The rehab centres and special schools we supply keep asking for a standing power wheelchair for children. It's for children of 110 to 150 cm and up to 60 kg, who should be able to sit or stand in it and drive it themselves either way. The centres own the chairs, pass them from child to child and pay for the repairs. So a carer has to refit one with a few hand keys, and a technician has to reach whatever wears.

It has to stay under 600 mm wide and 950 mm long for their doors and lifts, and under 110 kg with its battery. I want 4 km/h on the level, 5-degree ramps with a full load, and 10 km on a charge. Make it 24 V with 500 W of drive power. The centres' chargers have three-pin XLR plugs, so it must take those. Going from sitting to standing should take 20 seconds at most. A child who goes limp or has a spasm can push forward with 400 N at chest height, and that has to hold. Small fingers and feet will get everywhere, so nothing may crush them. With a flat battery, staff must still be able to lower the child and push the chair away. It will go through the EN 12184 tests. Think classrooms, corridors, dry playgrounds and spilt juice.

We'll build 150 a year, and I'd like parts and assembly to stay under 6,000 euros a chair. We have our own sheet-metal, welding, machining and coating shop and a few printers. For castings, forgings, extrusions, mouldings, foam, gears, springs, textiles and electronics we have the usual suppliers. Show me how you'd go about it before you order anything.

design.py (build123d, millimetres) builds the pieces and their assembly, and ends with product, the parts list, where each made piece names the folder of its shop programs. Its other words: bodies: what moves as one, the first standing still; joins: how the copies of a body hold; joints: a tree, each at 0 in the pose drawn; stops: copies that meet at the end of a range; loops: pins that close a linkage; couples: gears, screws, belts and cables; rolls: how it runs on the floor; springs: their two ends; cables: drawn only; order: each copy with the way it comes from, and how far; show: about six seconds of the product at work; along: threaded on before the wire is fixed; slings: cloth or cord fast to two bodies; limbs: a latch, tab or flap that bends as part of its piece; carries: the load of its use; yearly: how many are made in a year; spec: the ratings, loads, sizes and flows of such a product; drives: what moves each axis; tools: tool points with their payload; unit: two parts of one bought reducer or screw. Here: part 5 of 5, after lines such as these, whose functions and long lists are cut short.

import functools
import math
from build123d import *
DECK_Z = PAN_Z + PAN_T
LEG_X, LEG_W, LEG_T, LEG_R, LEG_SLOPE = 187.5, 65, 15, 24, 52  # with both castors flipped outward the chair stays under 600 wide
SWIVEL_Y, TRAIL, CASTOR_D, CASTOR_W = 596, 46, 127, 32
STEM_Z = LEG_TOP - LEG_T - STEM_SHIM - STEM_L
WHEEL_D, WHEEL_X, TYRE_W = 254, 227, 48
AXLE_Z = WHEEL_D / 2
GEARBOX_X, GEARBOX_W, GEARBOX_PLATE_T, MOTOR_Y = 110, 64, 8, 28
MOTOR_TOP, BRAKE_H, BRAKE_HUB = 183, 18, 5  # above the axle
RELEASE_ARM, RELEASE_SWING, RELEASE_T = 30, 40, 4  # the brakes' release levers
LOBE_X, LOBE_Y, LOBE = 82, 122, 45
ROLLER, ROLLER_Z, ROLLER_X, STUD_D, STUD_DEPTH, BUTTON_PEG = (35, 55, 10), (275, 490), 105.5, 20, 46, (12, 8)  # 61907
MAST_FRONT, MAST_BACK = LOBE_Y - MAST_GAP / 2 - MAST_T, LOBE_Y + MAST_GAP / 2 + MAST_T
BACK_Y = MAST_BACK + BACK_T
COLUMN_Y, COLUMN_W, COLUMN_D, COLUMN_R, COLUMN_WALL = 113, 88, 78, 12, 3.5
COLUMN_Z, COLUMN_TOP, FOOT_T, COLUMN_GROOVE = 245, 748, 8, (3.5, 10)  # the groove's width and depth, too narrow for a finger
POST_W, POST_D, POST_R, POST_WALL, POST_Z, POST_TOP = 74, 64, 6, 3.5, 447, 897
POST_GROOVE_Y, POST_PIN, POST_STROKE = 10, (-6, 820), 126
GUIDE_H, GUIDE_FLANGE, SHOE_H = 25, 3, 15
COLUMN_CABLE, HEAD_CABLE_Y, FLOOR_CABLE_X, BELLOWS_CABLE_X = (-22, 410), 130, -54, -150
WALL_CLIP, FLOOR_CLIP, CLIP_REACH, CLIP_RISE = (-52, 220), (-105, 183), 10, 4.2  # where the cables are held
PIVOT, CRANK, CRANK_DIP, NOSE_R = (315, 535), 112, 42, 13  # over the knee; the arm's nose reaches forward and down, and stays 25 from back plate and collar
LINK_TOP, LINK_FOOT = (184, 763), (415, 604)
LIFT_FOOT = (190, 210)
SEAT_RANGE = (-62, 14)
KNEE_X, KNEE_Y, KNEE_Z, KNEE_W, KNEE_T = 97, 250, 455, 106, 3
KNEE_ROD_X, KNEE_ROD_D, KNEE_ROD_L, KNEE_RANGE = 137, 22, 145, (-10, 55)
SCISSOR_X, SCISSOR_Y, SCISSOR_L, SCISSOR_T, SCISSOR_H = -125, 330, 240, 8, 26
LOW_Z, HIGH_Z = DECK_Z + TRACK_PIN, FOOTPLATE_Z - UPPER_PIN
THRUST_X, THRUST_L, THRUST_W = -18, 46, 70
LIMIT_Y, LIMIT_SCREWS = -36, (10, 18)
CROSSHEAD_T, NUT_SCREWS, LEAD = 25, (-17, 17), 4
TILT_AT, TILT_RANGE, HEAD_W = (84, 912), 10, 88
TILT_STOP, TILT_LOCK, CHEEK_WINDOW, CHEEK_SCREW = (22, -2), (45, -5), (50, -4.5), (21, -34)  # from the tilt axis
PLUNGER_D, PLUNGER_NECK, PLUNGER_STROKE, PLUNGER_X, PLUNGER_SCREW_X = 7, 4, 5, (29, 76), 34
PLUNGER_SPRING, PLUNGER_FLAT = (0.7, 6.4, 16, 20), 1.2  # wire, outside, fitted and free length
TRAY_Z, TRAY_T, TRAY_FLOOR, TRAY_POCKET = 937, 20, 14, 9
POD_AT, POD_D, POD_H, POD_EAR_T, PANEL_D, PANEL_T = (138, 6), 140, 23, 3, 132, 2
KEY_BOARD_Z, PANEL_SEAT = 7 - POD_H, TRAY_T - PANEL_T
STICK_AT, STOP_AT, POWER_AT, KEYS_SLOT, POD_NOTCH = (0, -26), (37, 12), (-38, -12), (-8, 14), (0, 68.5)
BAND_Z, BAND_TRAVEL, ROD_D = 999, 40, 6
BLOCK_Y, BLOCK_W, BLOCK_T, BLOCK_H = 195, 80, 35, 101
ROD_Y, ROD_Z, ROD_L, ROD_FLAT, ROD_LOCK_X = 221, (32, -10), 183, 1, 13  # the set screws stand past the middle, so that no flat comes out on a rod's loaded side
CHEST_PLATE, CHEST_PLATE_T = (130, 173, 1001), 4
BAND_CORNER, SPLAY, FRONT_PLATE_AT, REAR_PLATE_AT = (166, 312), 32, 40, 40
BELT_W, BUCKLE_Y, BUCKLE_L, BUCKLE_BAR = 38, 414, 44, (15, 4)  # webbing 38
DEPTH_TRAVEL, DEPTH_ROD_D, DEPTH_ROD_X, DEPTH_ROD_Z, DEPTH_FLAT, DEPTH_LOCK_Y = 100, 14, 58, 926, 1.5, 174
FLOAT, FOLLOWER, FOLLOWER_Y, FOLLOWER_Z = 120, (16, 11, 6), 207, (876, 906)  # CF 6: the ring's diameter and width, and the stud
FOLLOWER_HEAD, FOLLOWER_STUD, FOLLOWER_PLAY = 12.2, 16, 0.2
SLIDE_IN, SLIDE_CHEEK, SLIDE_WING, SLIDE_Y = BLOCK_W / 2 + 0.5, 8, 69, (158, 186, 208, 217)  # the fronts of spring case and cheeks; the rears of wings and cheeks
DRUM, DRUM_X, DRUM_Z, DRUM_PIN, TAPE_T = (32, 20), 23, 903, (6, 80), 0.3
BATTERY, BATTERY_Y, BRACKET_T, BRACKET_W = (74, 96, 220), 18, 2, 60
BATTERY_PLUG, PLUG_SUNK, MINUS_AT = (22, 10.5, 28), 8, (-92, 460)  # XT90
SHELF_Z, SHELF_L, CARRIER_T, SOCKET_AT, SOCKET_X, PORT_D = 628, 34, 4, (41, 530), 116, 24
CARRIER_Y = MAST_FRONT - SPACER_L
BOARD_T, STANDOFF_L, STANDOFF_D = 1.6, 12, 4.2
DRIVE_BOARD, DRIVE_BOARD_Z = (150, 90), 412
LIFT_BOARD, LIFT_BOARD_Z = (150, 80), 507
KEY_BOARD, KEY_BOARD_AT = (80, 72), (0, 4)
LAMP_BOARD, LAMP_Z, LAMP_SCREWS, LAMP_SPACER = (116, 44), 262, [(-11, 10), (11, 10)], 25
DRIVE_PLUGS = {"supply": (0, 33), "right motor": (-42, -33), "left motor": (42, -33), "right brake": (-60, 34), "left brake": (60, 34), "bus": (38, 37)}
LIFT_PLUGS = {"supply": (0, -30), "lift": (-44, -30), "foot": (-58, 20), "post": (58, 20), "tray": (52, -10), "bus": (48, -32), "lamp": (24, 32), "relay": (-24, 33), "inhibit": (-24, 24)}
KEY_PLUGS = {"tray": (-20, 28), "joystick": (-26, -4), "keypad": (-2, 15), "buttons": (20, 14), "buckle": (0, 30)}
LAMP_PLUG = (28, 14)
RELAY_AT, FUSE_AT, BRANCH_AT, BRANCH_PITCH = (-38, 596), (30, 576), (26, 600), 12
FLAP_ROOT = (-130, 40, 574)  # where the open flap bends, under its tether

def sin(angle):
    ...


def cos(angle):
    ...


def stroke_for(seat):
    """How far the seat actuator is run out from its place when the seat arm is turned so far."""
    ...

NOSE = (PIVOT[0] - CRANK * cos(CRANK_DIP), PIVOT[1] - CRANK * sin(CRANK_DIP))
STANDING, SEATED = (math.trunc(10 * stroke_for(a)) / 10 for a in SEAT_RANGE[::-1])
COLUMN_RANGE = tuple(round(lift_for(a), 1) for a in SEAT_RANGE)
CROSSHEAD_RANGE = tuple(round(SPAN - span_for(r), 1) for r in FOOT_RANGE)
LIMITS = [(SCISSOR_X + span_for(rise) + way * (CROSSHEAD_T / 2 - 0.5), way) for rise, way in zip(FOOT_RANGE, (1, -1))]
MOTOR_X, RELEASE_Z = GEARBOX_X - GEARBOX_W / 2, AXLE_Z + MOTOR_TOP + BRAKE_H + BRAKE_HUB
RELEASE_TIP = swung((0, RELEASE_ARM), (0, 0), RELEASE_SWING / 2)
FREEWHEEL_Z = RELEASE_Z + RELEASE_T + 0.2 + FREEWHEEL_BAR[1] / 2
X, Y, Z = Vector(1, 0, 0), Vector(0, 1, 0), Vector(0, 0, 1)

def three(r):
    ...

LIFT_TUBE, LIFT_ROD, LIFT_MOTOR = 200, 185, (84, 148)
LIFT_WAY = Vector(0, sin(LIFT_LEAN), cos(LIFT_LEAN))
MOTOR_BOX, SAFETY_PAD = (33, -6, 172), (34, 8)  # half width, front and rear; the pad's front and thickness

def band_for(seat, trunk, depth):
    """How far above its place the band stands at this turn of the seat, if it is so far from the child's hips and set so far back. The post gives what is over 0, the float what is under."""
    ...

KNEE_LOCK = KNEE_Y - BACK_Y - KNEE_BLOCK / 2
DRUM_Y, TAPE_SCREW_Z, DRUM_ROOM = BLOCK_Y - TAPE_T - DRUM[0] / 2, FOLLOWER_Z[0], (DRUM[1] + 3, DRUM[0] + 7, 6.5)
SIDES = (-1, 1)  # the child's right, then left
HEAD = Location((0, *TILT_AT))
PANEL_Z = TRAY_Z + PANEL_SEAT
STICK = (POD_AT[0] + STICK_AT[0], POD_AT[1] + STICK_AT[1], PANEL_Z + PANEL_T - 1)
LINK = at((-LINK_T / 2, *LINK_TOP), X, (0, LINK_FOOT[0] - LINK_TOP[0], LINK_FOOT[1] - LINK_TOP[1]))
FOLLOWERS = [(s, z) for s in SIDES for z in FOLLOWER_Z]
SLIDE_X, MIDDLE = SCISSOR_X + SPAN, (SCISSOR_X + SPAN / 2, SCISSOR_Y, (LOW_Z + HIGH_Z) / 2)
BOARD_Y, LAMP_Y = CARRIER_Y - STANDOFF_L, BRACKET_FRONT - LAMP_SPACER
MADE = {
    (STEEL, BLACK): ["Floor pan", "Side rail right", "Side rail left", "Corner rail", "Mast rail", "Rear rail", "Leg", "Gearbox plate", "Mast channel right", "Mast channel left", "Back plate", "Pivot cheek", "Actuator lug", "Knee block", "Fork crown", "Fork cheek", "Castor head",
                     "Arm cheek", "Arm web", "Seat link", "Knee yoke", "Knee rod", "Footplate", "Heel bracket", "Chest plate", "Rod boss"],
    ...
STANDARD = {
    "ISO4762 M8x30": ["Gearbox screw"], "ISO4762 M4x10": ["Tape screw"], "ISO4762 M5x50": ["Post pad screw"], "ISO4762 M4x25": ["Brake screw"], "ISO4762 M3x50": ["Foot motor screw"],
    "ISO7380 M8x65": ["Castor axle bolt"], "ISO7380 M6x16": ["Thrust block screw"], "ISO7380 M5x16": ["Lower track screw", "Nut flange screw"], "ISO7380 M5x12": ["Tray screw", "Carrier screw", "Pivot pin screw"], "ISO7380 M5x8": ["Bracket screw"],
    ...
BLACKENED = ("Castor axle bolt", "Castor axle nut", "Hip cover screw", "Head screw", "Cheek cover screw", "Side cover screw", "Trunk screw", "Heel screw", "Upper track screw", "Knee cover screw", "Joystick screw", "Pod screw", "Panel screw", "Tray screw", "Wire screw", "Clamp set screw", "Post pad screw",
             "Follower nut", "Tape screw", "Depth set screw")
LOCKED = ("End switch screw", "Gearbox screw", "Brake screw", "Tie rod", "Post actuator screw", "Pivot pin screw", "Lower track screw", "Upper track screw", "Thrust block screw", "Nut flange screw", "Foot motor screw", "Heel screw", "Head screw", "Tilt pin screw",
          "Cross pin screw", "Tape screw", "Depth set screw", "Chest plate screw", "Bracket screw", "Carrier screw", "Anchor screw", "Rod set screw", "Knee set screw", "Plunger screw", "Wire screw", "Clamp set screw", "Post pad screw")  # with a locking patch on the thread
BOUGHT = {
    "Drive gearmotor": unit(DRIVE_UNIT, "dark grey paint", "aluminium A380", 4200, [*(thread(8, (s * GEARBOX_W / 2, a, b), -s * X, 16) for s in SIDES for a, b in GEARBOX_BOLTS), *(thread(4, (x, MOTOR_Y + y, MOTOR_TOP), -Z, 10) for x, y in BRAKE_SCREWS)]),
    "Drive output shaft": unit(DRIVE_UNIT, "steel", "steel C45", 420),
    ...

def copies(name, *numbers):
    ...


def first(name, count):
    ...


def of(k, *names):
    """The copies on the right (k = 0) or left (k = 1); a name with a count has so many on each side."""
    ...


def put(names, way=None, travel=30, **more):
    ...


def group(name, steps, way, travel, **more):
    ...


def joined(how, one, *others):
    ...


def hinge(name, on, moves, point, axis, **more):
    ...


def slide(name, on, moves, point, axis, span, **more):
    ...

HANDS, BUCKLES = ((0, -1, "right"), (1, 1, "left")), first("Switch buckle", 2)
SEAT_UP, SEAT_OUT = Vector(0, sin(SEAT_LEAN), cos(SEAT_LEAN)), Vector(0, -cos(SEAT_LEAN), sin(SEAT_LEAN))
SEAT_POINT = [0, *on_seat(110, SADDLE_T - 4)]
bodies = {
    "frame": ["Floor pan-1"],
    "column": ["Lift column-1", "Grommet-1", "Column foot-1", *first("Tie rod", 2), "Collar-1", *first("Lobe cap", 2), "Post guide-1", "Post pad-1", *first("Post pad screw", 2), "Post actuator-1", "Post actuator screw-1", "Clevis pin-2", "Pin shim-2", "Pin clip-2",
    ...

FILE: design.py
joints = [
    hinge("actuator swing", "frame", "actuator", (0, *LIFT_FOOT), X),
    slide("seat lift", "actuator", "actuator rod", (0, *NOSE), LIFT_WAY, (STANDING, SEATED)),
    slide("column", "frame", "column", (0, LOBE_Y, ROLLER_Z[1]), Z, COLUMN_RANGE),
    hinge("seat", "frame", "seat", (0, *PIVOT), X, range=list(SEAT_RANGE)),
    hinge("seat link", "column", "seat link", (0, *LINK_TOP), X),
    slide("post", "column", "post", (0, COLUMN_Y, COLUMN_TOP), Z, (0, POST_STROKE)),
    hinge("tray tilt", "post", "tray", (0, *TILT_AT), X, range=[-TILT_RANGE, TILT_RANGE], holds_by=["Tilt plunger-1", "Tray yoke-1"], after={f"plunger {hand}": PLUNGER_STROKE for _, _, hand in HANDS}),
    slide("band depth", "tray", "carrier", (0, DEPTH_LOCK_Y, DEPTH_ROD_Z), Y, (0, DEPTH_TRAVEL), holds_by=["Depth set screw-1", "Depth rod-1"]),  # and the second rod's screw
    slide("band float", "carrier", "band", (0, FOLLOWER_Y, FOLLOWER_Z[1]), -Z, (0, FLOAT), after={"seat lift": SEATED}),  # the child's trunk draws it down as the seat sinks
    *(hinge(f"follower {n}", "carrier", f"follower {n}", (s * (SLIDE_IN - FOLLOWER_HEAD / 2), FOLLOWER_Y, z), X) for n, (s, z) in enumerate(FOLLOWERS, 1)),
    {"name": "joystick", "type": "ball", "on": "tray", "moves": "joystick", "at": list(STICK), "axis": list(Z), "range": [-15, 15], "holds_by": ["Joystick-1", "Joystick body-1"]},
    slide("foot lift", "frame", "crosshead", (SLIDE_X, SCISSOR_Y, LOW_Z), -X, CROSSHEAD_RANGE),
    hinge("foot screw", "frame", "foot screw", (THRUST_X, SCISSOR_Y, LOW_Z), X),
    hinge("inner scissor", "crosshead", "inner scissor", (SLIDE_X, SCISSOR_Y, LOW_Z), Y),
    hinge("outer scissor", "frame", "outer scissor", (SCISSOR_X, SCISSOR_Y, LOW_Z), Y),
    hinge("footplate", "inner scissor", "footplate", (SCISSOR_X, SCISSOR_Y, HIGH_Z), Y),
    hinge("freewheel", "frame", "brake lever left", (MOTOR_X, MOTOR_Y, RELEASE_Z), -Z, range=[0, RELEASE_SWING], holds_by=["Brake lever-2", "Motor brake-2"]),
    hinge("freewheel bar", "brake lever left", "freewheel bar", (MOTOR_X + RELEASE_TIP[0], MOTOR_Y + RELEASE_TIP[1], FREEWHEEL_Z), Z),
    hinge("brake lever right", "frame", "brake lever right", (-MOTOR_X, MOTOR_Y, RELEASE_Z), -Z),
]
stops = [
    *({"joint": "seat lift", "at": end, "between": ["Seat actuator rod-1", "Seat actuator-1"]} for end in (STANDING, SEATED)),
    *({"joint": "post", "at": end, "between": ["Post actuator rod-1", "Post actuator-1"]} for end in (0, POST_STROKE)),
    *({"joint": "foot lift", "at": end, "between": ["Track sleeve-7", "Scissor track-1"]} for end in CROSSHEAD_RANGE),
    *({"joint": "tray tilt", "at": s * TILT_RANGE, "between": ["Tray yoke-1", "Tilt stop pin-1"]} for s in SIDES),
    *({"joint": "band depth", "at": end, "between": ["Depth set screw-1", "Depth rod-1"]} for end in (0, DEPTH_TRAVEL)),
    {"joint": "band float", "at": 0, "between": ["Tape screw-1", "Band carrier-1"]}, {"joint": "band float", "at": FLOAT, "between": ["Chest block-1", "Follower ring-2"]},
    *({"joint": "freewheel", "at": end, "between": ["Brake lever-2", "Motor brake-2"]} for end in (0, RELEASE_SWING)),
]
# Bearing journals (k6), wrapped bushes, keys and clinch standoffs are drawn at their nominal sizes, without their own interference
joins = [
    # MIG fillet welds
    *joined("weld", "Floor pan-1", "Side rail right-1", "Side rail left-1", *first("Corner rail", 2), *first("Mast rail", 2), "Rear rail-1", *first("Leg", 2), *first("Gearbox plate", 2), "Mast channel right-1", "Mast channel left-1", "Back plate-1"),
    *joined("weld", "Back plate-1", "Mast channel right-1", "Mast channel left-1", *first("Pivot cheek", 2), *first("Actuator lug", 2), *first("Knee block", 2)),
    *joined("weld", "Arm web-1", *first("Arm cheek", 2)), *joined("weld", "Seat pan-1", *first("Arm cheek", 2)),
    *joined("press", "Seat link-1", *first("Link bush", 2)), ["Link safety edge-1", "Seat link-1", "glue"], *joined("press", "Nose pin-1", *first("Arm cheek", 2)), *joined("glue", "Seat pan-1", "Saddle-1", *first("Hip pad", 2)),
    *([f"Pin clip-{n}", f"Clevis pin-{n}", "snap"] for n in range(1, 4)),
    *(pair for n in range(1, 5) for pair in joined("press", f"Roller stud-{n}", f"Roller inner ring-{n}", f"Thrust button-{n}")),
    *joined("press", "Crosshead-1", *first("Crosshead pin", 2)), *joined("press", "Cross shaft-1", *first("Outer scissor arm", 2), *copies("Track sleeve", 3, 4)), *joined("press", "Cross shaft-2", *first("Inner scissor arm", 2), *copies("Track sleeve", 5, 6)),
    *joined("press", "Lead screw-1", *first("Thrust bearing shaft ring", 2)), *joined("press", "Floor pan-1", *first("Foot lift dowel", 4)), ["Safety pad-1", "Seat actuator-1", "glue"], ["Freewheel knob-1", "Freewheel bar-1", "glue"],
    *joined("glue", "Bellows-1", "Floor pan-1", "Footplate-1"),  # self-adhesive hook-and-loop tape, so that it comes off for service
    *joined("press", "Head block-1", *first("Tilt stop pin", 2)), *joined("weld", "Tray yoke-1", *first("Rod boss", 2)), *joined("press", "Band carrier-1", *first("Depth rod", 2), "Drum pin-1"), ["Battery plug-1", "Battery-1", "press"],
    *joined("press", "Tray-1", *first("Tray insert", 4)),  # knurled and set hot
    ["Grommet-1", "Lift column-1", "snap"], ["Edge grommet-1", "Back plate-1", "glue"], ["Keypad-1", "Keypad panel-1", "glue"], ["Grab loop-1", "Chest block-1", "glue"], ["Chest pad-1", "Chest plate-1", "glue"], ["Back pad-1", "Back pad plate-1", "glue"],
    *joined("press", "Battery bracket-1", *first("Lamp standoff", 2)), *joined("glue", "Battery bracket-1", *first("Battery pad", 2)), *joined("press", "Electronics plate-1", *first("Board standoff", 8)),
    ["Keypad panel-1", "Tray-1", "glue"],  # bedded in silicone sealant all round
    *joined("glue", "Front shell-1", "Smile lens-1", "Shell foot-1", "Shell hook-1", "Column bezel-1"), ["Port flap-1", "Front shell-1", "snap"],
]
for k, s, hand in HANDS:
    bodies[f"wheel {hand}"] = of(k, "Axle", "Drive output shaft", ("Axle bearing inner ring", 2), ("Key", 2), "Seal sleeve", "Rim", "Tyre", "Wheel washer", "Wheel nut", "Wheel cap", ("Wheel cap screw", 3), "Cap star")
    bodies[f"castor {hand}"] = of(k, "Fork crown", ("Fork cheek", 2), "Castor head", ("Swivel bearing outer ring", 2), "Castor wheel sleeve", "Castor axle bolt", "Castor axle nut")
    bodies[f"castor wheel {hand}"] = of(k, "Castor wheel")
    bodies[f"knee {hand}"] = of(k, "Knee yoke", "Knee rod", ("Knee pad", 2), "Shin pad", "Knee cover", ("Knee cover screw", 5))
    bodies[f"chest {hand}"] = [*of(k, ("Side rod", 2), "Corner clamp", "Side wire", "Wire plate", "Trunk backing", "Buckle backing", ("Trunk pad", 2), ("Trunk screw", 8), ("Anchor washer", 2), ("Anchor screw", 2), "Side strap", ("Clamp set screw", 2), ("Wire screw", 2)), BUCKLES[k], f"Trunk plate-{2 * k + 1}"]
    bodies[f"plunger {hand}"] = of(k, "Tilt plunger", "Tilt button")
    for level, z, ring_name in zip(("lower", "upper"), ROLLER_Z, of(k, ("Roller outer ring", 2))):
        bodies[f"{level} roller {hand}"] = [ring_name]
        joints.append(hinge(f"{level} roller {hand}", "column", f"{level} roller {hand}", (s * (ROLLER_X + ROLLER[2] / 2), LOBE_Y, z), X))
    joints += [
        hinge(f"wheel {hand}", "frame", f"wheel {hand}", (s * WHEEL_X, 0, AXLE_Z), X),
        hinge(f"castor {hand}", "frame", f"castor {hand}", (s * LEG_X, SWIVEL_Y, STEM_Z), Z),
        hinge(f"castor wheel {hand}", f"castor {hand}", f"castor wheel {hand}", (s * LEG_X, SWIVEL_Y + TRAIL, CASTOR_D / 2), X),
        slide(f"knee {hand}", "frame", f"knee {hand}", (s * KNEE_ROD_X, KNEE_Y - KNEE_LOCK, KNEE_Z), Y, KNEE_RANGE, holds_by=of(k, "Knee set screw", "Knee rod")),
        slide(f"chest {hand}", "band", f"chest {hand}", (0, ROD_Y, BAND_Z), s * X, (-BAND_TRAVEL, 0), holds_by=[f"Rod set screw-{2 * k + 1}", f"Side rod-{2 * k + 1}"]),  # and the second rod's screw
        slide(f"plunger {hand}", "post", f"plunger {hand}", HEAD.position + (s * PLUNGER_SCREW_X, *TILT_LOCK), -s * X, (0, PLUNGER_STROKE)),
    ]
    stops += [{"joint": f"plunger {hand}", "at": end, "between": of(k, "Tilt plunger", "Plunger screw")} for end in (0, PLUNGER_STROKE)]
    stops += [{"joint": f"knee {hand}", "at": end, "between": of(k, "Knee set screw", "Knee rod")} for end in KNEE_RANGE]
    stops += [{"joint": f"chest {hand}", "at": end, "between": [f"Rod set screw-{2 * k + 1}", f"Side rod-{2 * k + 1}"]} for end in (-BAND_TRAVEL, 0)]
    for how, one, *others in (
        ("weld", f"Side rail {hand}-1", *of(k, "Corner rail", "Leg")), ("weld", "Rear rail-1", *of(k, "Leg")), ("glue", *of(k, "Leg", "Leg trim")), ("press", *of(k, "Leg", "Castor stem")), ("press", f"Mast channel {hand}-1", *of(k, "Cover standoff")),
        ("weld", *of(k, "Mast rail", "Corner rail"), f"Mast channel {hand}-1"), ("weld", f"Mast channel {hand}-1", *of(k, "Gearbox plate")),
        ("weld", *of(k, "Fork crown", ("Fork cheek", 2), "Castor head")), ("press", *of(k, "Castor head", ("Swivel bearing outer ring", 2))),
        ("press", *of(k, "Axle", ("Axle bearing inner ring", 2), ("Key", 2))), ("press", *of(k, "Bearing housing", "Shaft seal"), f"Axle bearing outer ring-{2 * k + 2}"), ("snap", *of(k, "Bearing circlip", "Bearing housing")), ("press", *of(k, "Rim", "Tyre")), ("snap", *of(k, "Cap star", "Wheel cap")),
        ("press", *of(k, "Arm cheek", "Pivot bush")), ("weld", *of(k, "Knee yoke", "Knee rod")), ("glue", *of(k, "Knee yoke", ("Knee pad", 2), "Shin pad")),
        ("press", *of(k, "Outer scissor arm"), *copies("Scissor pin", k + 1, k + 3)), ("press", *of(k, "Inner scissor arm"), *copies("Scissor bush", k + 1, k + 3)), ("press", *of(k, "Scissor pin", "Track sleeve")), ("press", *of(k, "Crosshead pin"), f"Track sleeve-{k + 7}"),
        ("glue", *of(k, "Corner clamp", ("Side rod", 2), "Side wire")), ("glue", *of(k, "Side wire", "Wire plate")), ("sew", BUCKLES[k], *of(k, "Side strap")),
        ("clamp", BUCKLES[k], "Back strap-1"), ("glue", *of(k, "Tilt plunger", "Tilt button")),
        *(("glue", *pair) for pair in zip(of(k, "Trunk backing", "Buckle backing"), of(k, ("Trunk pad", 2)))),
    ):
        joins += joined(how, one, *others)
bodies["chest right"] += ["Back strap-1", "Back pad plate-1", "Back pad-1", *copies("Trunk plate", 2, 4), *copies("Trunk screw", *range(17, 25))]

# ---------------------------------------------------------------- order of assembly
order = [
    put("Floor pan-1"), put("Rear rail-1", Z), put(first("Leg", 2), Z, 60), put(["Side rail right-1", "Side rail left-1"], Z, 60), put(first("Corner rail", 2), Z), put(first("Mast rail", 2), Z),
    put(["Mast channel right-1", "Mast channel left-1"], Z, 40), put("Back plate-1", Y), put([*first("Pivot cheek", 2), *first("Actuator lug", 2), *first("Knee block", 2)], Y), put(first("Gearbox plate", 2), -Y), put("Edge grommet-1", Y, 12),
    put("Cable clip-1", Y, 60), put("Cable clip screw-1", Y, 60), put("Cable clip-2", path=[[0, 0, 60], [0, 360, 0]]), put("Cable clip screw-2", path=[[0, 0, 60], [0, 360, 0]]),
]
for k, s, hand in HANDS:
    out, (stem_low, stem_high), (near, far) = s * X, (of(k, ("Swivel bearing inner ring", 2), ("Swivel bearing outer ring", 2))[n::2] for n in (0, 1)), (of(k, ("Axle bearing inner ring", 2), ("Axle bearing outer ring", 2))[n::2] for n in (0, 1))
    order += [
        put(of(k, "Cover standoff"), -out, 15), put(of(k, "Castor stem"), Z, 70),
        *group(f"castor {hand}", [put(of(k, "Fork crown")), put(of(k, ("Fork cheek", 2)), -Z), put(of(k, "Castor head"), Z), put(stem_low, -Z), put(of(k, "Stem spacer"), Z, 40), put(stem_high, Z), put(of(k, "Stem shim"), Z, 20)], -Z, 55),
        put(of(k, "Stem nut"), -Z, 20), put(of(k, "Castor wheel", "Castor wheel sleeve"), -Z, 100), put(of(k, "Castor axle bolt"), out, 70), put(of(k, "Castor axle nut"), -out, 15), put(of(k, "Leg trim"), Z),
        *group(f"gearmotor {hand}", [put(of(k, "Drive gearmotor", "Drive output shaft")), put(of(k, "Motor brake", "Brake lever"), Z), put(of(k, ("Brake screw", 3)), Z, 40)], -Y, 150),
        *group(f"hub {hand}", [put(of(k, "Bearing housing")), put(far, out, 30), put(of(k, "Bearing circlip"), out, 20), *group(f"axle {hand}", [put(of(k, "Axle")), put(near, -out, 80), put(f"Key-{2 * k + 1}", Z, 10)], -out, 160),
                              put(of(k, "Shaft seal"), out, 75), put(of(k, "Seal sleeve"), out, 80), put(f"Key-{2 * k + 2}", Z, 10)], out, 80),
        put(of(k, ("Gearbox screw", 4)), out, 35),
    ]
order += [
    put("Freewheel bar-1", -Y, 100), put(first("Freewheel screw", 2), Z, 12),
    put("Battery stop-1", Z), put(copies("Bracket screw", 3, 4), Z, 12), put("Battery-1", -Y, 150), *group("battery bracket", [put("Battery bracket-1"), put(first("Lamp standoff", 2), Y, 30), put("Battery pad-1", -Z, 25), put("Battery pad-2", Y, 10)], None, 0, path=[[0, 0, 22], [0, -190, 0]]), put(first("Bracket screw", 2), Z, 12), put("Battery plug-1", Z, 20), put("Lamp board-1", -Y), put(copies("Board screw", 9, 10), -Y, 12),
    put(first("Foot lift dowel", 4), Z, 12), put(first("Foot end switch", 2), Z, 10), put(first("End switch screw", 4), Z, 12),
    {"group": "foot drive", "steps": [put("Thrust block-1"), put(["Thrust bearing housing ring-1", "Thrust bearing shaft ring-1"], -X, 45), put("Lead screw-1", -X, 165), put(["Thrust bearing housing ring-2", "Thrust bearing shaft ring-2"], X, 120),
                                      put("Lead screw lock nut-1", X, 110), put(["Foot gearmotor-1", "Foot gearmotor shaft-1"], -X), put(first("Foot motor screw", 4), X, 55)]},
    {"group": "scissor", "steps": [
        put("Crosshead-1"), put("Lead screw nut-1", X), put(first("Nut flange screw", 2), X, 20), put("@foot drive", -X, 70), put("Crosshead pin-1", -Y), put("Crosshead pin-2", Y),
        *group("front inner arm", [put("Inner scissor arm-1"), put(copies("Scissor bush", 1, 3), -Y, 12)], -Y, 40), put("Cross shaft-2", Y, 60),
        *group("rear inner arm", [put("Inner scissor arm-2"), put(copies("Scissor bush", 2, 4), Y, 12)], Y, 40),
        *group("front outer arm", [put("Outer scissor arm-1"), put(copies("Scissor pin", 1, 3), -Y, 25)], -Y, 40), put("Cross shaft-1", Y, 60),
        *group("rear outer arm", [put("Outer scissor arm-2"), put(copies("Scissor pin", 2, 4), Y, 25)], Y, 40),
        put(copies("Track sleeve", 1, 3, 5, 7), -Y, 15), put(copies("Track sleeve", 2, 4, 6, 8), Y, 15), put(of(0, "Scissor track", "Upper track"), -Y, 15), put(of(1, "Scissor track", "Upper track"), Y, 15)]},
    put("@scissor", Z, 60), put([*first("Lower track screw", 4), *first("Thrust block screw", 4)], -Z, 20), put("Bellows-1", Z, 125), put("Footplate-1", Z, 10), put(first("Upper track screw", 4), Z, 15),
]
for k, s, hand in HANDS:
    inner, outer = (2 * k + 2, 2 * k + 1)[::-s]
    order += group(f"heel {hand}", [put(of(k, "Heel bracket")), put(of(k, "Foot strap"), Z, 40), put(f"Strap post-{inner}", s * X, 10), put(f"Strap screw-{inner}", -s * X, 10),
                                    put(of(k, "Strap tongue"), Z, 60), put(f"Strap post-{outer}", -s * X, 10), put(f"Strap screw-{outer}", s * X, 10)], Z, 20)
order += [
    put(first("Heel screw", 4), Z, 12),
    *group("column", [
        put("Column foot-1"), put(["Post actuator-1", "Post actuator rod-1"], Z), put("Post actuator screw-1", -Z, 25), put("Lift column-1", Z, 600), put("Grommet-1", X, 8),
        *(step for k, s, _ in HANDS for step in (put(of(k, ("Roller stud", 2)), s * X, 50), put(of(k, ("Roller inner ring", 2), ("Roller outer ring", 2)), s * X, 15), put(of(k, ("Button shim", 2)), s * X, 5), put(of(k, ("Thrust button", 2)), s * X, 12))),
        put(first("Tie rod", 2), Z, 540),
        *group("post", [put("Post-1"), put("Post shoe-1", -Z, 20), put(first("Shoe screw", 2), -Y, 15)], Z, 420),
        put("Post guide-1", Z, 170), put("Collar-1", Z, 160), put(first("Lobe cap", 2), Z, 15), put("Cross pin-1", X, 80), put("Cross pin screw-1", Z, 80), put("Post knob-1", -X, 15), put("Post knob-2", X, 15),
        put("Post pad-1", Y, 20), put(first("Post pad screw", 2), Z, 55)], Z, 380),
    *group("seat link", [put("Seat link-1"), put(first("Link bush", 2), X, 20), put("Link safety edge-1", -LINK.y_axis.direction, 12)], Y, 60), put("Clevis pin-2", -X, 42), put("Pin shim-2", X, 7), put("Pin clip-2", Z, 20),
    *group("seat", [
        put("Arm web-1"), put("Arm cheek-1", -X), put("Arm cheek-2", X), put("Seat pan-1", SEAT_OUT), put("Pivot bush-1", -X, 12), put("Pivot bush-2", X, 12), put("Saddle-1", SEAT_OUT + SEAT_UP, 60), put(first("Hip pad", 2), SEAT_OUT, 150),
        put("Hip cover-1", -X), put("Hip cover-2", X), put(of(0, ("Hip cover screw", 4)), -X, 15), put(of(1, ("Hip cover screw", 4)), X, 15),
        *group("seat actuator", [put(["Seat actuator-1", "Seat actuator rod-1"]), put("Safety pad-1", -Z, 10)], -LIFT_WAY, 40), put("Nose pin-1", -X, 36)], Y, 200),
    *(step for k, s, _ in HANDS for step in (put(of(k, "Pivot pin"), s * X, 28), put(of(k, ("Pivot pin screw", 2)), s * X, 15))),
    put(copies("Clevis pin", 1, 3), -X, 42), put(copies("Pin shim", 1, 3), X, 7), put(copies("Pin clip", 1, 3), Y, 20),
    put(first("Carrier spacer", 4), -Y, 12),
    *group("electronics", [put("Electronics plate-1"), put(first("Board standoff", 8), Y, 15), put(["Drive board-1", "Actuator board-1", "Main relay-1", "Main fuse-1", "Branch fuses-1", "Minus bar-1"], -Y),
                           put([*first("Board screw", 8), "Relay screw-1", *first("Fuse screw", 4), *first("Minus bar screw", 2)], -Y, 12),
                           put("Charge socket-1", -X), put(first("Socket screw", 2), -X, 12)], -Y, 60),
    put(first("Carrier screw", 4), -Y, 15),
    put("Head block-1", Z), put(first("Head screw", 6), -Y, 12),
    *group("tray", [
        put("Tray-1"), put(first("Tray insert", 4), -Z, 12), *group("yoke", [put("Tray yoke-1"), put("Rod boss-1", -X), put("Rod boss-2", X)], -Z, 30), put(first("Tray screw", 4), -Z, 15),
        *group("keypad", [put("Keypad panel-1"), put("Keypad-1", Z), put(["Emergency stop button-1", "Power button-1"], Z), put(first("Stop button nut", 2), -Z), put(["Joystick body-1", "Joystick-1"], Z, 40), put(first("Joystick screw", 4), -Z, 12)], Z, 40), put(first("Panel screw", 3), Z, 12)], Z, 80),
    put("Tilt pin-1", -X, 105), put("Tilt pin screw-1", -Y, 12),
]
for k, s, hand in HANDS:
    out = s * X
    order += [
        put(of(k, "Tilt stop pin"), out, 25), put(of(k, "Plunger spring"), out, 40), put(of(k, "Tilt plunger"), out, 25), put(of(k, "Plunger screw"), Y, 16),
        put(f"Cheek cover {hand}-1", out, 35), put(of(k, "Cheek cover screw"), out, 40), put(of(k, "Tilt button"), out, 18),
    ]
order += [
    *group("band carrier", [
        put("Band carrier-1"), put(first("Depth rod", 2), -Y, 30), put([*first("Spring drum", 2), *first("Spring tape", 2)], Y, 60), put("Drum pin-1", X, 90),
        *(step for k, s, _ in HANDS for step in (put(of(k, ("Follower stud", 2), ("Follower ring", 2)), -s * X, 20), put(of(k, ("Follower nut", 2)), s * X, 12))),
        *group("chest block", [put("Chest block-1"), put("Grab loop-1", Z), put("Chest plate-1", Y), put(first("Chest plate screw", 4), Y, 15), put("Chest pad-1", Y)], Z, 80), put(first("Tape screw", 2), -Y, 45)], Y, 140),
    put("Depth set screw-1", -X, 15), put("Depth set screw-2", X, 15),
]
for k, s, hand in HANDS:
    out, splayed, along = s * X, Vector(s * cos(SPLAY), -sin(SPLAY), 0), Vector(s * sin(SPLAY), cos(SPLAY), 0)
    front, rear = 2 * k + 1, 2 * k + 2
    order += [
        *group(f"chest {hand}", [
            put(of(k, "Corner clamp")), put(of(k, ("Side rod", 2)), -out), put(of(k, ("Clamp set screw", 2)), -Y, 12),
            *group(f"wire {hand}", [put(of(k, "Wire plate")), put(of(k, "Side wire"), along, 70)], along, 30), put(of(k, ("Wire screw", 2)), splayed, 20),
            *group(f"strap {hand}", [put(BUCKLES[k]), put(of(k, "Side strap"), in_place="threaded"), put(of(k, "Trunk backing"), -splayed, 20), put(of(k, ("Anchor washer", 2)), splayed, 5), put(of(k, ("Anchor screw", 2)), splayed, 10)], -splayed, 20),
            put(copies("Trunk screw", *range(8 * k + 1, 8 * k + 5)), splayed, 14), put(f"Trunk plate-{front}", out, 20), put(of(k, "Buckle backing"), -out, 20),
            put(copies("Trunk screw", *range(8 * k + 5, 8 * k + 9)), out, 12), put(f"Trunk pad-{front}", -splayed, 20), put(f"Trunk pad-{rear}", -out, 20)], out, 120),
        put(of(k, ("Rod set screw", 2)), -Y, 20),
    ]
order += [
    *group("pod", [put("Joystick pod-1"), put("Keypad board-1", Z), put(first("Keypad board screw", 4), Z, 12)], -Z, 40), put(first("Pod screw", 3), path=[[0, 0, -40], [200, 0, 0]]),
    put("Pod blank-1", -Z, 20), put(copies("Pod screw", 4, 5, 6), path=[[0, 0, -40], [-200, 0, 0]]),
    put("Back strap-1", in_place="threaded"), *group("back pad", [put("Back pad plate-1"), put("Back pad-1", -Y)], -Y, 20), put(copies("Trunk plate", 2, 4), Y, 20), put(copies("Trunk screw", *range(17, 25)), Y, 12),
    *group("front shell", [put("Front shell-1"), put(["Shell foot-1", "Shell hook-1"], Y, 60), put("Column bezel-1", path=[[0, 0, -3], [0, 30, 0]]), put("Smile lens-1", -Y), put("Port flap-1", -X)], -Y, 220), put(first("Shell screw", 2), -Z, 16),
]
for k, s, hand in HANDS:
    out = s * X
    order += [
        put(of(k, ("Skirt shim", 2)), out, 5), put(of(k, ("Skirt spacer", 2)), out, 10), put(f"Side cover {hand}-1", out, 150), put(of(k, ("Side cover screw", 3)), out, 70),
        *group(f"knee {hand}", [put(of(k, "Knee yoke")), put(of(k, "Knee rod"), -Y), put(of(k, "Shin pad"), Y, 120), put(of(k, ("Knee pad", 2)), Y, 120), put(of(k, "Knee cover"), out), put(of(k, ("Knee cover screw", 5)), out, 14)], Y, 115),
        put(of(k, "Knee set screw"), path=[[0, 0, -45], list(out * 150)]),
        *group(f"wheel {hand}", [put(of(k, "Rim")), put(of(k, "Tyre"), out, 60)], out, 60), put(of(k, "Wheel washer"), out), put(of(k, "Wheel nut"), out), put(of(k, "Wheel cap"), out), put(of(k, ("Wheel cap screw", 3)), out, 35), put(of(k, "Cap star"), out, 15),
    ]
order.append(put("Freewheel knob-1", X, 25))

# ---------------------------------------------------------------- cables
# Supply: the 24 V 15 Ah battery (29.4 V full) has one keyed plug, 2 x 6 mm2. Plus feeds the 40 A main fuse, and that the main relay and the branch fuses; minus goes to the minus bar, and from it to both boards and the charge socket.
#   24 V drive rail, 21 A (40 A peak): relay to the drive board, 6 mm2.      24 V lift rail, 11 A: relay, 15 A fuse, actuator board, 2.5 mm2.      Charger, 5 A: socket, 7.5 A fuse, main fuse, 1.5 mm2.
#   24 V control rail, 1 A: 2 A fuse, actuator board, tray cable, power button (and the keypad board), stop button, and back as STOP, 0.22 mm2 (AWG 24, as the PH and XH contacts take it). With the power button off nothing draws current.
#   12 V for the gate drivers and 5 V for logic, 1 A each: step-down modules on the boards, which talk on an RS-485 bus.
# Stop: STOP alone feeds the relay's coil, both brake coils, the drive board's gate drivers and the actuator board's logic. Opening it closes the brakes and turns every bridge off, whatever the motors generate.
# Pre-charge: STOP fills the bridges' 2080 uF through a diode, a resettable fuse and 48 ohm, with 0.6 A at most. The controller closes the relay only when the rail is within 2 V of STOP, after about 0.4 s.
# Charger inhibit: the charger's plug ties pin 3 to minus, which holds the relay's MOSFET off through a diode, and tells the controller.
# Drive motors, 2 x 250 W: an H-bridge of four 80 V MOSFETs with a shunt each on the drive board, motor cables 2 x 2.5 mm2; speed is estimated from voltage and current.
# Brakes, 2 x 7 W, and their release switches, which bar driving in freewheel: a low-side MOSFET and an input each on the drive board, brake cables 4 x 0.5 mm2.
# Seat actuator, 150 W: a third such bridge on the actuator board. Post actuator and foot gearmotor, 50 and 45 W: a DRV8871 each. Their cables carry the Hall encoders too. The end switches of seat and post lie in series with their motors.
# Foot lift's two end switches (in the foot cable) and safety pad (in the seat actuator's): AND gates ahead of the drivers. An open one bars that way only, the pad both the footplate's rise and the seat's, so a foot is freed by lowering.
# The link's safety edge (in the seat actuator's cable too) bars the seat's descent through one more AND gate, so a finger is freed by raising. The actuator only pulls: it never adds its force to the seat's weight.
# Band: the two buckles' switches lie in series, each closed only while it is latched. With either open, or a wire broken, the seat doesn't rise and the chair doesn't drive; the seat can always be lowered.
# Band and seat: the band stays shut over the seat's whole range. Set right back, it suits trunks of 224 to 315 from hip to band; each child's rise is set to end where the hips are under the band.
#   The post follows the seat while band_for is over 0, and the float gives the rest. Lowered by hand, with the post left out, the float alone keeps the band within 22 of its place on the trunk.
# Joystick (two outputs an axis, pulled out of range if a wire breaks), keys and battery gauge (flat tail in a ZIF socket), buzzer and buckle switches (a forked cable 2 x 0.14 mm2): the keypad board, which the tray cable joins to the actuator board. Lamp board: a MOSFET on the actuator board.
# No two sockets of a board are alike, but for left and right on the drive board. Under the covers and the bellows the cables are tied to the electronics plate, the mast and the pan; the ties are not drawn
def cable(d, *runs, finish="black rubber"):
    """Each run is a body and its places; the cable's direction at a place is halfway between those of the two stretches that meet there."""
    places = [(body, Vector(p)) for body, *points in runs for p in points]
    ways = [(b[1] - a[1]).normalized() for a, b in zip(places, places[1:])]
    return {"d": d, "finish": finish, "through": [[body, [round(v, 1) for v in p], [round(v, 2) for v in (u + w).normalized()]] for (body, p), u, w in zip(places, ways[:1] + ways, ways + ways[-1:])]}


def plugged(place, z, out, aside=0):
    """The start of a cable that leaves an upright board."""
    return [(place[0] + aside, BOARD_Y - BOARD_T - a, z + place[1]) for a in (0, out)]


def on_drive(name, out=16, aside=0):
    return plugged(DRIVE_PLUGS[name], DRIVE_BOARD_Z, out, aside)


def on_lift(name, out=16, aside=0):
    return plugged(LIFT_PLUGS[name], LIFT_BOARD_Z, out, aside)


def on_keys(name, out=8):
    return [(POD_AT[0] + KEY_BOARD_AT[0] + KEY_PLUGS[name][0], POD_AT[1] + KEY_BOARD_AT[1] + KEY_PLUGS[name][1], TRAY_Z + KEY_BOARD_Z + BOARD_T + a) for a in (0, out)]


def to_floor(x, y):
    """Down behind the right motor and along the pan, under the column."""
    return [(x - 34, y - 54, 385), (x - 34, y - 44, 361), (x - 28, y - 18, 352), (x - 19, y - 2, 345), (x - 12, y + 1, 322), (x, y, 270), (x, y, 100), (x, y + 7, 81), (x, y + 26, DECK_Z + 3.5), (x, MAST_BACK - 12, DECK_Z + 3.5)]


def rolling_loop(y, rise):
    """From beside the boards, over the freewheel bar and round a hanging loop into the column's side."""
    hole_y, hole_z = COLUMN_Y + COLUMN_CABLE[0], COLUMN_CABLE[1] + rise
    return (("frame", (92 + rise * 1.2, 24, 400), (92 + rise * 1.2, 32, 364), (92 + rise * 1.2, 56, 352), (93 + rise * 1.2, y - 3, 346), (94 + rise * 1.2, y, 326), (94, y, 290), (77, y, 268)),
            ("column", (60, y, 295), (60, y + 6, hole_z - 36), (59, hole_y - 2, hole_z - 15), (COLUMN_W / 2, hole_y, hole_z)))


def on_branch(way, side, out=10):
    """The start of a wire at the lift's (0), the charger's (1) or the control rail's (2) fuse; side is -1 toward the main fuse."""
    return [(BRANCH_AT[0] + (way - 1) * BRANCH_PITCH, FUSE_Y - a, BRANCH_AT[1] + 6 * side) for a in (0, out)]


def on_minus(way, out=10):
    return [(MINUS_AT[0], FUSE_Y - a, MINUS_AT[1] + (way - 1.5) * 10) for a in (0, out)]


def on_socket(pin, out=8):
    y, z = three(4.2)[pin]
    return [(22 - SOCKET_X + a, SOCKET_AT[0] + y, SOCKET_AT[1] - z) for a in (0, out)]


def to_buckle(s, hand):
    """Under one side of the band to its buckle's front half."""
    return (f"chest {hand}", *((s * x, y, z) for x, y, z in ((116, 226, 930), (125, 229, 951), (150, 262, 954), (172, 310, 956), (172, 370, 956), (165, BUCKLE_Y - 12, 963), (164, BUCKLE_Y - 8, BAND_Z - 26))))


BUCKLE_FORK = (56, BLOCK_Y + BLOCK_T + 2, CHEST_PLATE[2] - CHEST_PLATE[1] / 2 - 2)  # under the chest plate's edge
BUCKLE_LOOP_Z = 812  # the foot of the lead's hanging loop, which stays slack with the band set right back and fully sunk
PLUG_TOP, FUSE_Y, RELAY_Y, RED = DECK_Z + BATTERY[2] + BATTERY_PLUG[2] - PLUG_SUNK, CARRIER_Y - CARRIER_T - 22, CARRIER_Y - CARRIER_T - 28, "#c0281e rubber"
RELAY_Z, CHANNEL_Z, ACTUATOR_Y = RELAY_AT[1] - 23, TRAY_Z + 5, COLUMN_Y + POST_PIN[0]
cables = [
    cable(5, ("frame", (5, BATTERY_Y, PLUG_TOP), (5, BATTERY_Y, 326), (14, -8, 380), (24, -12, 520), (42, 0, FUSE_AT[1] - 8), (FUSE_AT[0] + 14, FUSE_Y - 16, FUSE_AT[1]), (FUSE_AT[0] + 14, FUSE_Y, FUSE_AT[1])), finish=RED),
    cable(5, ("frame", (-5, BATTERY_Y, PLUG_TOP), (-5, BATTERY_Y, 326), (-22, 0, 380), (-66, -4, 424), (-88, 6, 442), *on_minus(0, 12)[::-1])),
    cable(5, ("frame", *on_minus(1, 24), (-72, -4, 452), (-20, -8, 432), (2, 6, 436), *on_drive("supply", 20, 5)[::-1])),
    cable(5, ("frame", (FUSE_AT[0] - 14, FUSE_Y, FUSE_AT[1]), (FUSE_AT[0] - 14, FUSE_Y - 12, FUSE_AT[1]), (-8, 4, RELAY_Z + 6), (RELAY_AT[0] + 7, RELAY_Y - 10, RELAY_Z + 6), (RELAY_AT[0] + 7, RELAY_Y, RELAY_Z + 6)), finish=RED),
    cable(5, ("frame", (RELAY_AT[0] + 7, RELAY_Y, RELAY_Z - 8), (RELAY_AT[0] + 7, RELAY_Y - 14, RELAY_Z - 8), (-26, -2, 540), (-12, 2, 470), *on_drive("supply", 20, -5)[::-1]), finish=RED),
    cable(3.5, ("frame", (RELAY_AT[0], RELAY_Y, RELAY_Z - 8), (RELAY_AT[0], RELAY_Y - 12, RELAY_Z - 7), (-30, 13, 586), (-4, 18, 593), *on_branch(0, -1, 12)[::-1]), finish=RED),
    cable(3.5, ("frame", *on_branch(0, 1, 12), (4, 11, 598), (-2, -6, 570), (-5, 4, 510), *on_lift("supply", 16, -4)[::-1]), finish=RED),
    cable(3, ("frame", (FUSE_AT[0] - 8, FUSE_Y, FUSE_AT[1] + 6), (FUSE_AT[0] - 8, FUSE_Y - 12, FUSE_AT[1] + 5), (FUSE_AT[0] - 6, FUSE_Y - 18, FUSE_AT[1] + 12), *on_branch(1, -1, 12)[::-1]), finish=RED),
    cable(3, ("frame", (FUSE_AT[0] - 3, FUSE_Y, FUSE_AT[1] + 6), (FUSE_AT[0] - 2, FUSE_Y - 12, FUSE_AT[1] + 5), (FUSE_AT[0] + 3, FUSE_Y - 18, FUSE_AT[1] + 12), *on_branch(2, -1, 12)[::-1]), finish=RED),
    cable(3.5, ("frame", *on_minus(2, 22), (-74, -2, 468), (-20, -10, 462), (6, 8, 470), *on_lift("supply", 16, 4)[::-1])),
    cable(3, ("frame", *on_lift("relay"), (-32, 20, 552), (RELAY_AT[0] - 9, 16, RELAY_Z - 6), (RELAY_AT[0] - 9, RELAY_Y - 8, RELAY_Z + 4), (RELAY_AT[0] - 9, RELAY_Y, RELAY_Z + 4))),
    cable(1.4, ("frame", *on_lift("relay", 14, 4), (0, 28, 553), (50, 26, 558), (60, 24, 590), (50, 24, 606), *on_branch(2, 1)[::-1]), finish=RED),
    cable(4, ("frame", *on_drive("bus", 14), (43, 22, 462), *on_lift("bus", 14)[::-1])),
    cable(3, ("frame", *on_socket(2), (-78, 30, 548), (-66, 18, 596), (-20, 14, 612), (16, 16, 612), *on_branch(1, 1, 12)[::-1]), finish=RED),
    cable(3, ("frame", *on_socket(0), (-80, 36, 520), (-88, 26, 500), (-93, 22, 484), *on_minus(3)[::-1])),
    cable(1.4, ("frame", *on_socket(1), (-74, 34, 538), (-40, 28, 534), *on_lift("inhibit", 14)[::-1])),
    cable(3, ("frame", *on_lift("lamp"), (34, 6, 520), (30, -30, 400), (28, -58, 310), (LAMP_PLUG[0], LAMP_Y - 9, LAMP_Z + LAMP_PLUG[1] + 10), (LAMP_PLUG[0], LAMP_Y - BOARD_T, LAMP_Z + LAMP_PLUG[1]))),
    cable(6, ("frame", *on_lift("lift", 18), (-62, 10, 462), (-80, 18, 420), *to_floor(FLOOR_CABLE_X + 3.5, 75), (FLOOR_CABLE_X + 3.5, BACK_Y - 1, 80), (FLOOR_CABLE_X + 3.5, BACK_Y + 7, 96),
              *((WALL_CLIP[0], BACK_Y + CLIP_RISE, WALL_CLIP[1] + a) for a in (-40, -12, 12, 40)), (FLOOR_CABLE_X - 4, 174, 300)), ("actuator", (-60, 196, 322), (-48, 212, 322), (-33, 216, 322)), finish="#8a8b8d rubber"),
    cable(5, ("frame", *on_lift("foot"), (-80, 12, 512), (-104, 12, 470), (-102, 18, 425), *to_floor(FLOOR_CABLE_X - 4, 81), (FLOOR_CABLE_X - 4, BACK_Y + 6, DECK_Z + 3.5), *((FLOOR_CLIP[0] + a, FLOOR_CLIP[1], DECK_Z + CLIP_RISE) for a in (27, 10, -10, -27)),
              (BELLOWS_CABLE_X, 202, DECK_Z + 3), *((BELLOWS_CABLE_X, y, DECK_Z - 3) for y in (224, 238, 252)), (BELLOWS_CABLE_X, 278, DECK_Z + 4), (-148, 296, 84), (THRUST_X - 119, SCISSOR_Y - 17, LOW_Z))),
    *(cable(2.5, ("frame", (x + way * 22, SCISSOR_Y + LIMIT_Y, DECK_Z + 1.5), (x + way * 27, SCISSOR_Y + LIMIT_Y - 2, DECK_Z + 1.5), (x + way * 25 - 10, y, DECK_Z + 1.5), (x + way * 25 - 22, y, DECK_Z + 1.5), (-100, y, DECK_Z + 1.5), (-112, y, DECK_Z + 2), (-140, 298, 78), (THRUST_X - 119, SCISSOR_Y - 17, LOW_Z - 4 - way)))
      for (x, way), y in zip(LIMITS, (284, 287))),
    cable(2, ("actuator", *((-MOTOR_BOX[0] - a, LIFT_FOOT[0] + SAFETY_PAD[0] + 14, LIFT_FOOT[1] + LIFT_MOTOR[0] + b) for a, b in ((0, 5), (5, 6), (7, 11), (5, 16), (0, 17)))), finish="#8a8b8d rubber"),
    cable(2.5, ("seat link", (0, 390, 606), (0, 389, 598)), ("seat", (0, 412, 570), (0, 407, 542), (0, 392, 523), (0, 345, 519), (0, 326, 511)), ("actuator", (0, 252, 412), (0, 241, 392), (0, 236, LIFT_FOOT[1] + LIFT_MOTOR[1]))),
    cable(4, ("frame", *on_lift("post", 14), (76, 20, 512)), *rolling_loop(81, 2.8), ("column", (28, 92, 402), (24, ACTUATOR_Y - 6, 375), (16, ACTUATOR_Y, 355))),
    cable(5, ("frame", *on_lift("tray"), (74, 16, 478)), *rolling_loop(74, -2.6), ("column", (34, 100, 398), (32, 114, 370), (30, 122, 320), (17, 132, 296)), ("post", (0, HEAD_CABLE_Y, 320), (0, HEAD_CABLE_Y, POST_Z - SHOE_H), (0, HEAD_CABLE_Y, POST_TOP - 24), (0, HEAD_CABLE_Y, 922)),
          ("tray", (0, HEAD_CABLE_Y - 5, 937), (0, HEAD_CABLE_Y - 20, CHANNEL_Z), (0, 76, CHANNEL_Z), (6, 62, CHANNEL_Z), (22, 57, CHANNEL_Z), (78, 57, CHANNEL_Z), (98, 45, CHANNEL_Z), (113, 40, 936), on_keys("tray")[0])),
    cable(2.5, ("tray", *on_keys("joystick"), (114, -2, 942), (124, POD_AT[1] + STICK_AT[1] + 10, 943))),
    cable(0.5, ("tray", *on_keys("keypad"), (133, 23, 942), (POD_AT[0] + KEYS_SLOT[0], POD_AT[1] + KEYS_SLOT[1], PANEL_Z - 3), (POD_AT[0] + KEYS_SLOT[0], POD_AT[1] + KEYS_SLOT[1], PANEL_Z + PANEL_T))),
    *(cable(1.4, ("tray", *((x + 2 + s, y, z) for x, y, z in on_keys("buttons")), (162 + s, 22 + s, 940), (POD_AT[0] + STOP_AT[0] - 7.2, POD_AT[1] + STOP_AT[1] + 2 * s, 941)), finish=RED) for s in SIDES),
    *(cable(1.4, ("tray", *((x - 2 + s, y, z) for x, y, z in on_keys("buttons")), (148, 12 - s, 942), (124, 8 - s, 947), (POD_AT[0] + POWER_AT[0] + 7.2, POD_AT[1] + POWER_AT[1] - 2 * s, 945)), finish=RED) for s in SIDES),
    cable(2.5, ("tray", *on_keys("buckle"), (POD_AT[0], 52, 935.3), (POD_AT[0], POD_AT[1] + POD_NOTCH[1], TRAY_Z - 1.4), (124, 125, TRAY_Z - 1.6), (104, 162, TRAY_Z - 3), (96, 178, 915), (92, 184, BUCKLE_LOOP_Z + 23)), ("carrier", (92, 202, BUCKLE_LOOP_Z)),
          ("band", (92, 222, BUCKLE_LOOP_Z + 23), (76, 232, 902), BUCKLE_FORK)),
    cable(2.5, ("band", BUCKLE_FORK, (90, 232, 912)), to_buckle(1, "left")),
    cable(2.5, ("band", BUCKLE_FORK, (0, *BUCKLE_FORK[1:]), (-BUCKLE_FORK[0], *BUCKLE_FORK[1:]), (-90, 232, 912)), to_buckle(-1, "right")),
]
for k, s, hand in HANDS:
    cables += [
        cable(7, ("frame", *on_drive(f"{hand} motor", 22), (s * 46, -6, 366), (s * 56, -30, 335), (s * 66, -28, 305), (s * (MOTOR_X - 6), MOTOR_Y - 37.5, 292))),
        cable(4, ("frame", *on_drive(f"{hand} brake"), (s * 64, 8, 430), (s * 66, 8, 365), (s * 66, 10, AXLE_Z + MOTOR_TOP + BRAKE_H))),
    ]


def posture(seat, trunk=250):
    """The joints' values for a child whose band is set right back."""
    rise = band_for(seat, trunk, DEPTH_TRAVEL)
    return {"seat lift": math.trunc(10 * stroke_for(seat)) / 10, "post": round(max(0, rise)), "band float": round(max(0, -rise))}


product = {
    "name": "Paediatric standing power wheelchair",
    "yearly": 150,
    "pieces": {
        **{name: {"folder": name.lower().replace(" ", "_"), "material": material, "finish": finish} for (material, finish), names in MADE.items() for name in names},
        **{name: {"bought": size + ", thread lock" * (name in LOCKED), **({"finish": "blackened steel"} if name in BLACKENED else {})} for size, names in STANDARD.items() for name in names},
        **BOUGHT,
    },
    "bodies": bodies,
    "joins": joins,
    "joints": joints,
    "stops": stops,
    "loops": [
        {"between": ["actuator rod", "seat"], "at": [0, *NOSE], "axis": list(X)},
        {"between": ["seat link", "seat"], "at": [0, *LINK_FOOT], "axis": list(X)},
        {"between": ["inner scissor", "outer scissor"], "at": list(MIDDLE), "axis": list(Y)},
        {"between": ["footplate", "outer scissor"], "at": [SLIDE_X, SCISSOR_Y, HIGH_Z], "axis": list(Y), "type": "slot", "along": list(X)},
        {"between": ["freewheel bar", "brake lever right"], "at": [RELEASE_TIP[0] - MOTOR_X, MOTOR_Y + RELEASE_TIP[1], FREEWHEEL_Z], "axis": list(Z)},
    ],
    "couples": [{"follows": "foot screw", "drive": "foot lift", "ratio": 360 / LEAD, "between": ["Lead screw-1", "Lead screw nut-1"], "unit": True}],
    "springs": [{"copy": f"Plunger spring-{k + 1}", "from": ["post", list(HEAD.position + (s * (PLUNGER_X[0] - PLUNGER_SPRING[2]), *TILT_LOCK))], "to": [f"plunger {hand}", list(HEAD.position + (s * PLUNGER_X[0], *TILT_LOCK))]} for k, s, hand in HANDS]
    + [{"copy": f"Spring tape-{k + 1}", "from": ["carrier", [s * DRUM_X, BLOCK_Y - TAPE_T / 2, DRUM_Z]], "to": ["band", [s * DRUM_X, BLOCK_Y - TAPE_T / 2, TAPE_SCREW_Z]]} for k, s, _ in HANDS],
    "limbs": [{"name": "charge flap", "of": "Port flap-1", "box": [[-150, 15, 500], [-110, 65, FLAP_ROOT[2]]], "at": list(FLAP_ROOT), "axis": list(Y), "range": [0, 90]}],
    "slings": [["Bellows-1", "frame", "footplate"], ["Back strap-1", "chest right", "chest left"]],
    "rolls": {"along": list(-Y), "wheels": [[f"{wheel} {hand}", f"{tyre}-{k + 1}"] for wheel, tyre in (("wheel", "Tyre"), ("castor wheel", "Castor wheel")) for k, _, hand in HANDS]},
    "drives": [
        *({"joint": f"wheel {hand}", "by": of(k, "Drive gearmotor", "Drive output shaft"), "rated": 19, "peak": 45, "speed": 564, "brake": True} for k, _, hand in HANDS),
        # The three lifts have no brakes: their screws lock themselves
        {"joint": "seat lift", "by": ["Seat actuator-1", "Seat actuator rod-1"], "rated": 4000, "peak": 5000, "speed": 7, "brake": True},
        {"joint": "post", "by": ["Post actuator-1", "Post actuator rod-1"], "rated": 1200, "peak": 1500, "speed": 12, "brake": True},
        {"joint": "foot lift", "by": ["Foot gearmotor-1", "Foot gearmotor shaft-1"], "rated": 5200, "peak": 7500, "speed": 2.3, "brake": True},
    ],
    "tools": [{"on": "Saddle-1", "at": SEAT_POINT, "payload_kg": 60}],
    "carries": [
        {"on": ["Footplate-1"], "newtons": 900}, {"on": ["Saddle-1"], "newtons": 600},
        {"on": ["Chest pad-1"], "newtons": 600}, {"on": copies("Trunk pad", 1, 3), "newtons": 300, "way": list(Y)},
    ],
    "cables": cables,
    "order": order,
    "show": [
        {"move": {**posture(0), "band depth": DEPTH_TRAVEL, "chest right": -20, "chest left": -20, "foot lift": round(CROSSHEAD_RANGE[1] / 2)}, "seconds": 0.8},
        *({"move": posture(seat), "seconds": 0.5} for seat in (-20, -42, SEAT_RANGE[0], -42, -20, 0)),
        {"light": True, "move": {"roll": 500, "joystick.tilt": 12}, "seconds": 1.5},
        {"move": {"post": 0, "band depth": 0, "foot lift": 0, "joystick.tilt": 0, "chest right": 0, "chest left": 0}, "seconds": 0.8},
    ],
    # The child's push on the chest pad comes back through saddle and footplate: it loads the column, and doesn't tip the chair.
    "spec": {"size": [520, 830, None], "grams": 93000, "volts": 24, "watts": 500, "loads": [{"on": "Chest pad-1", "newtons": 400, "way": list(-Y)}]},
}
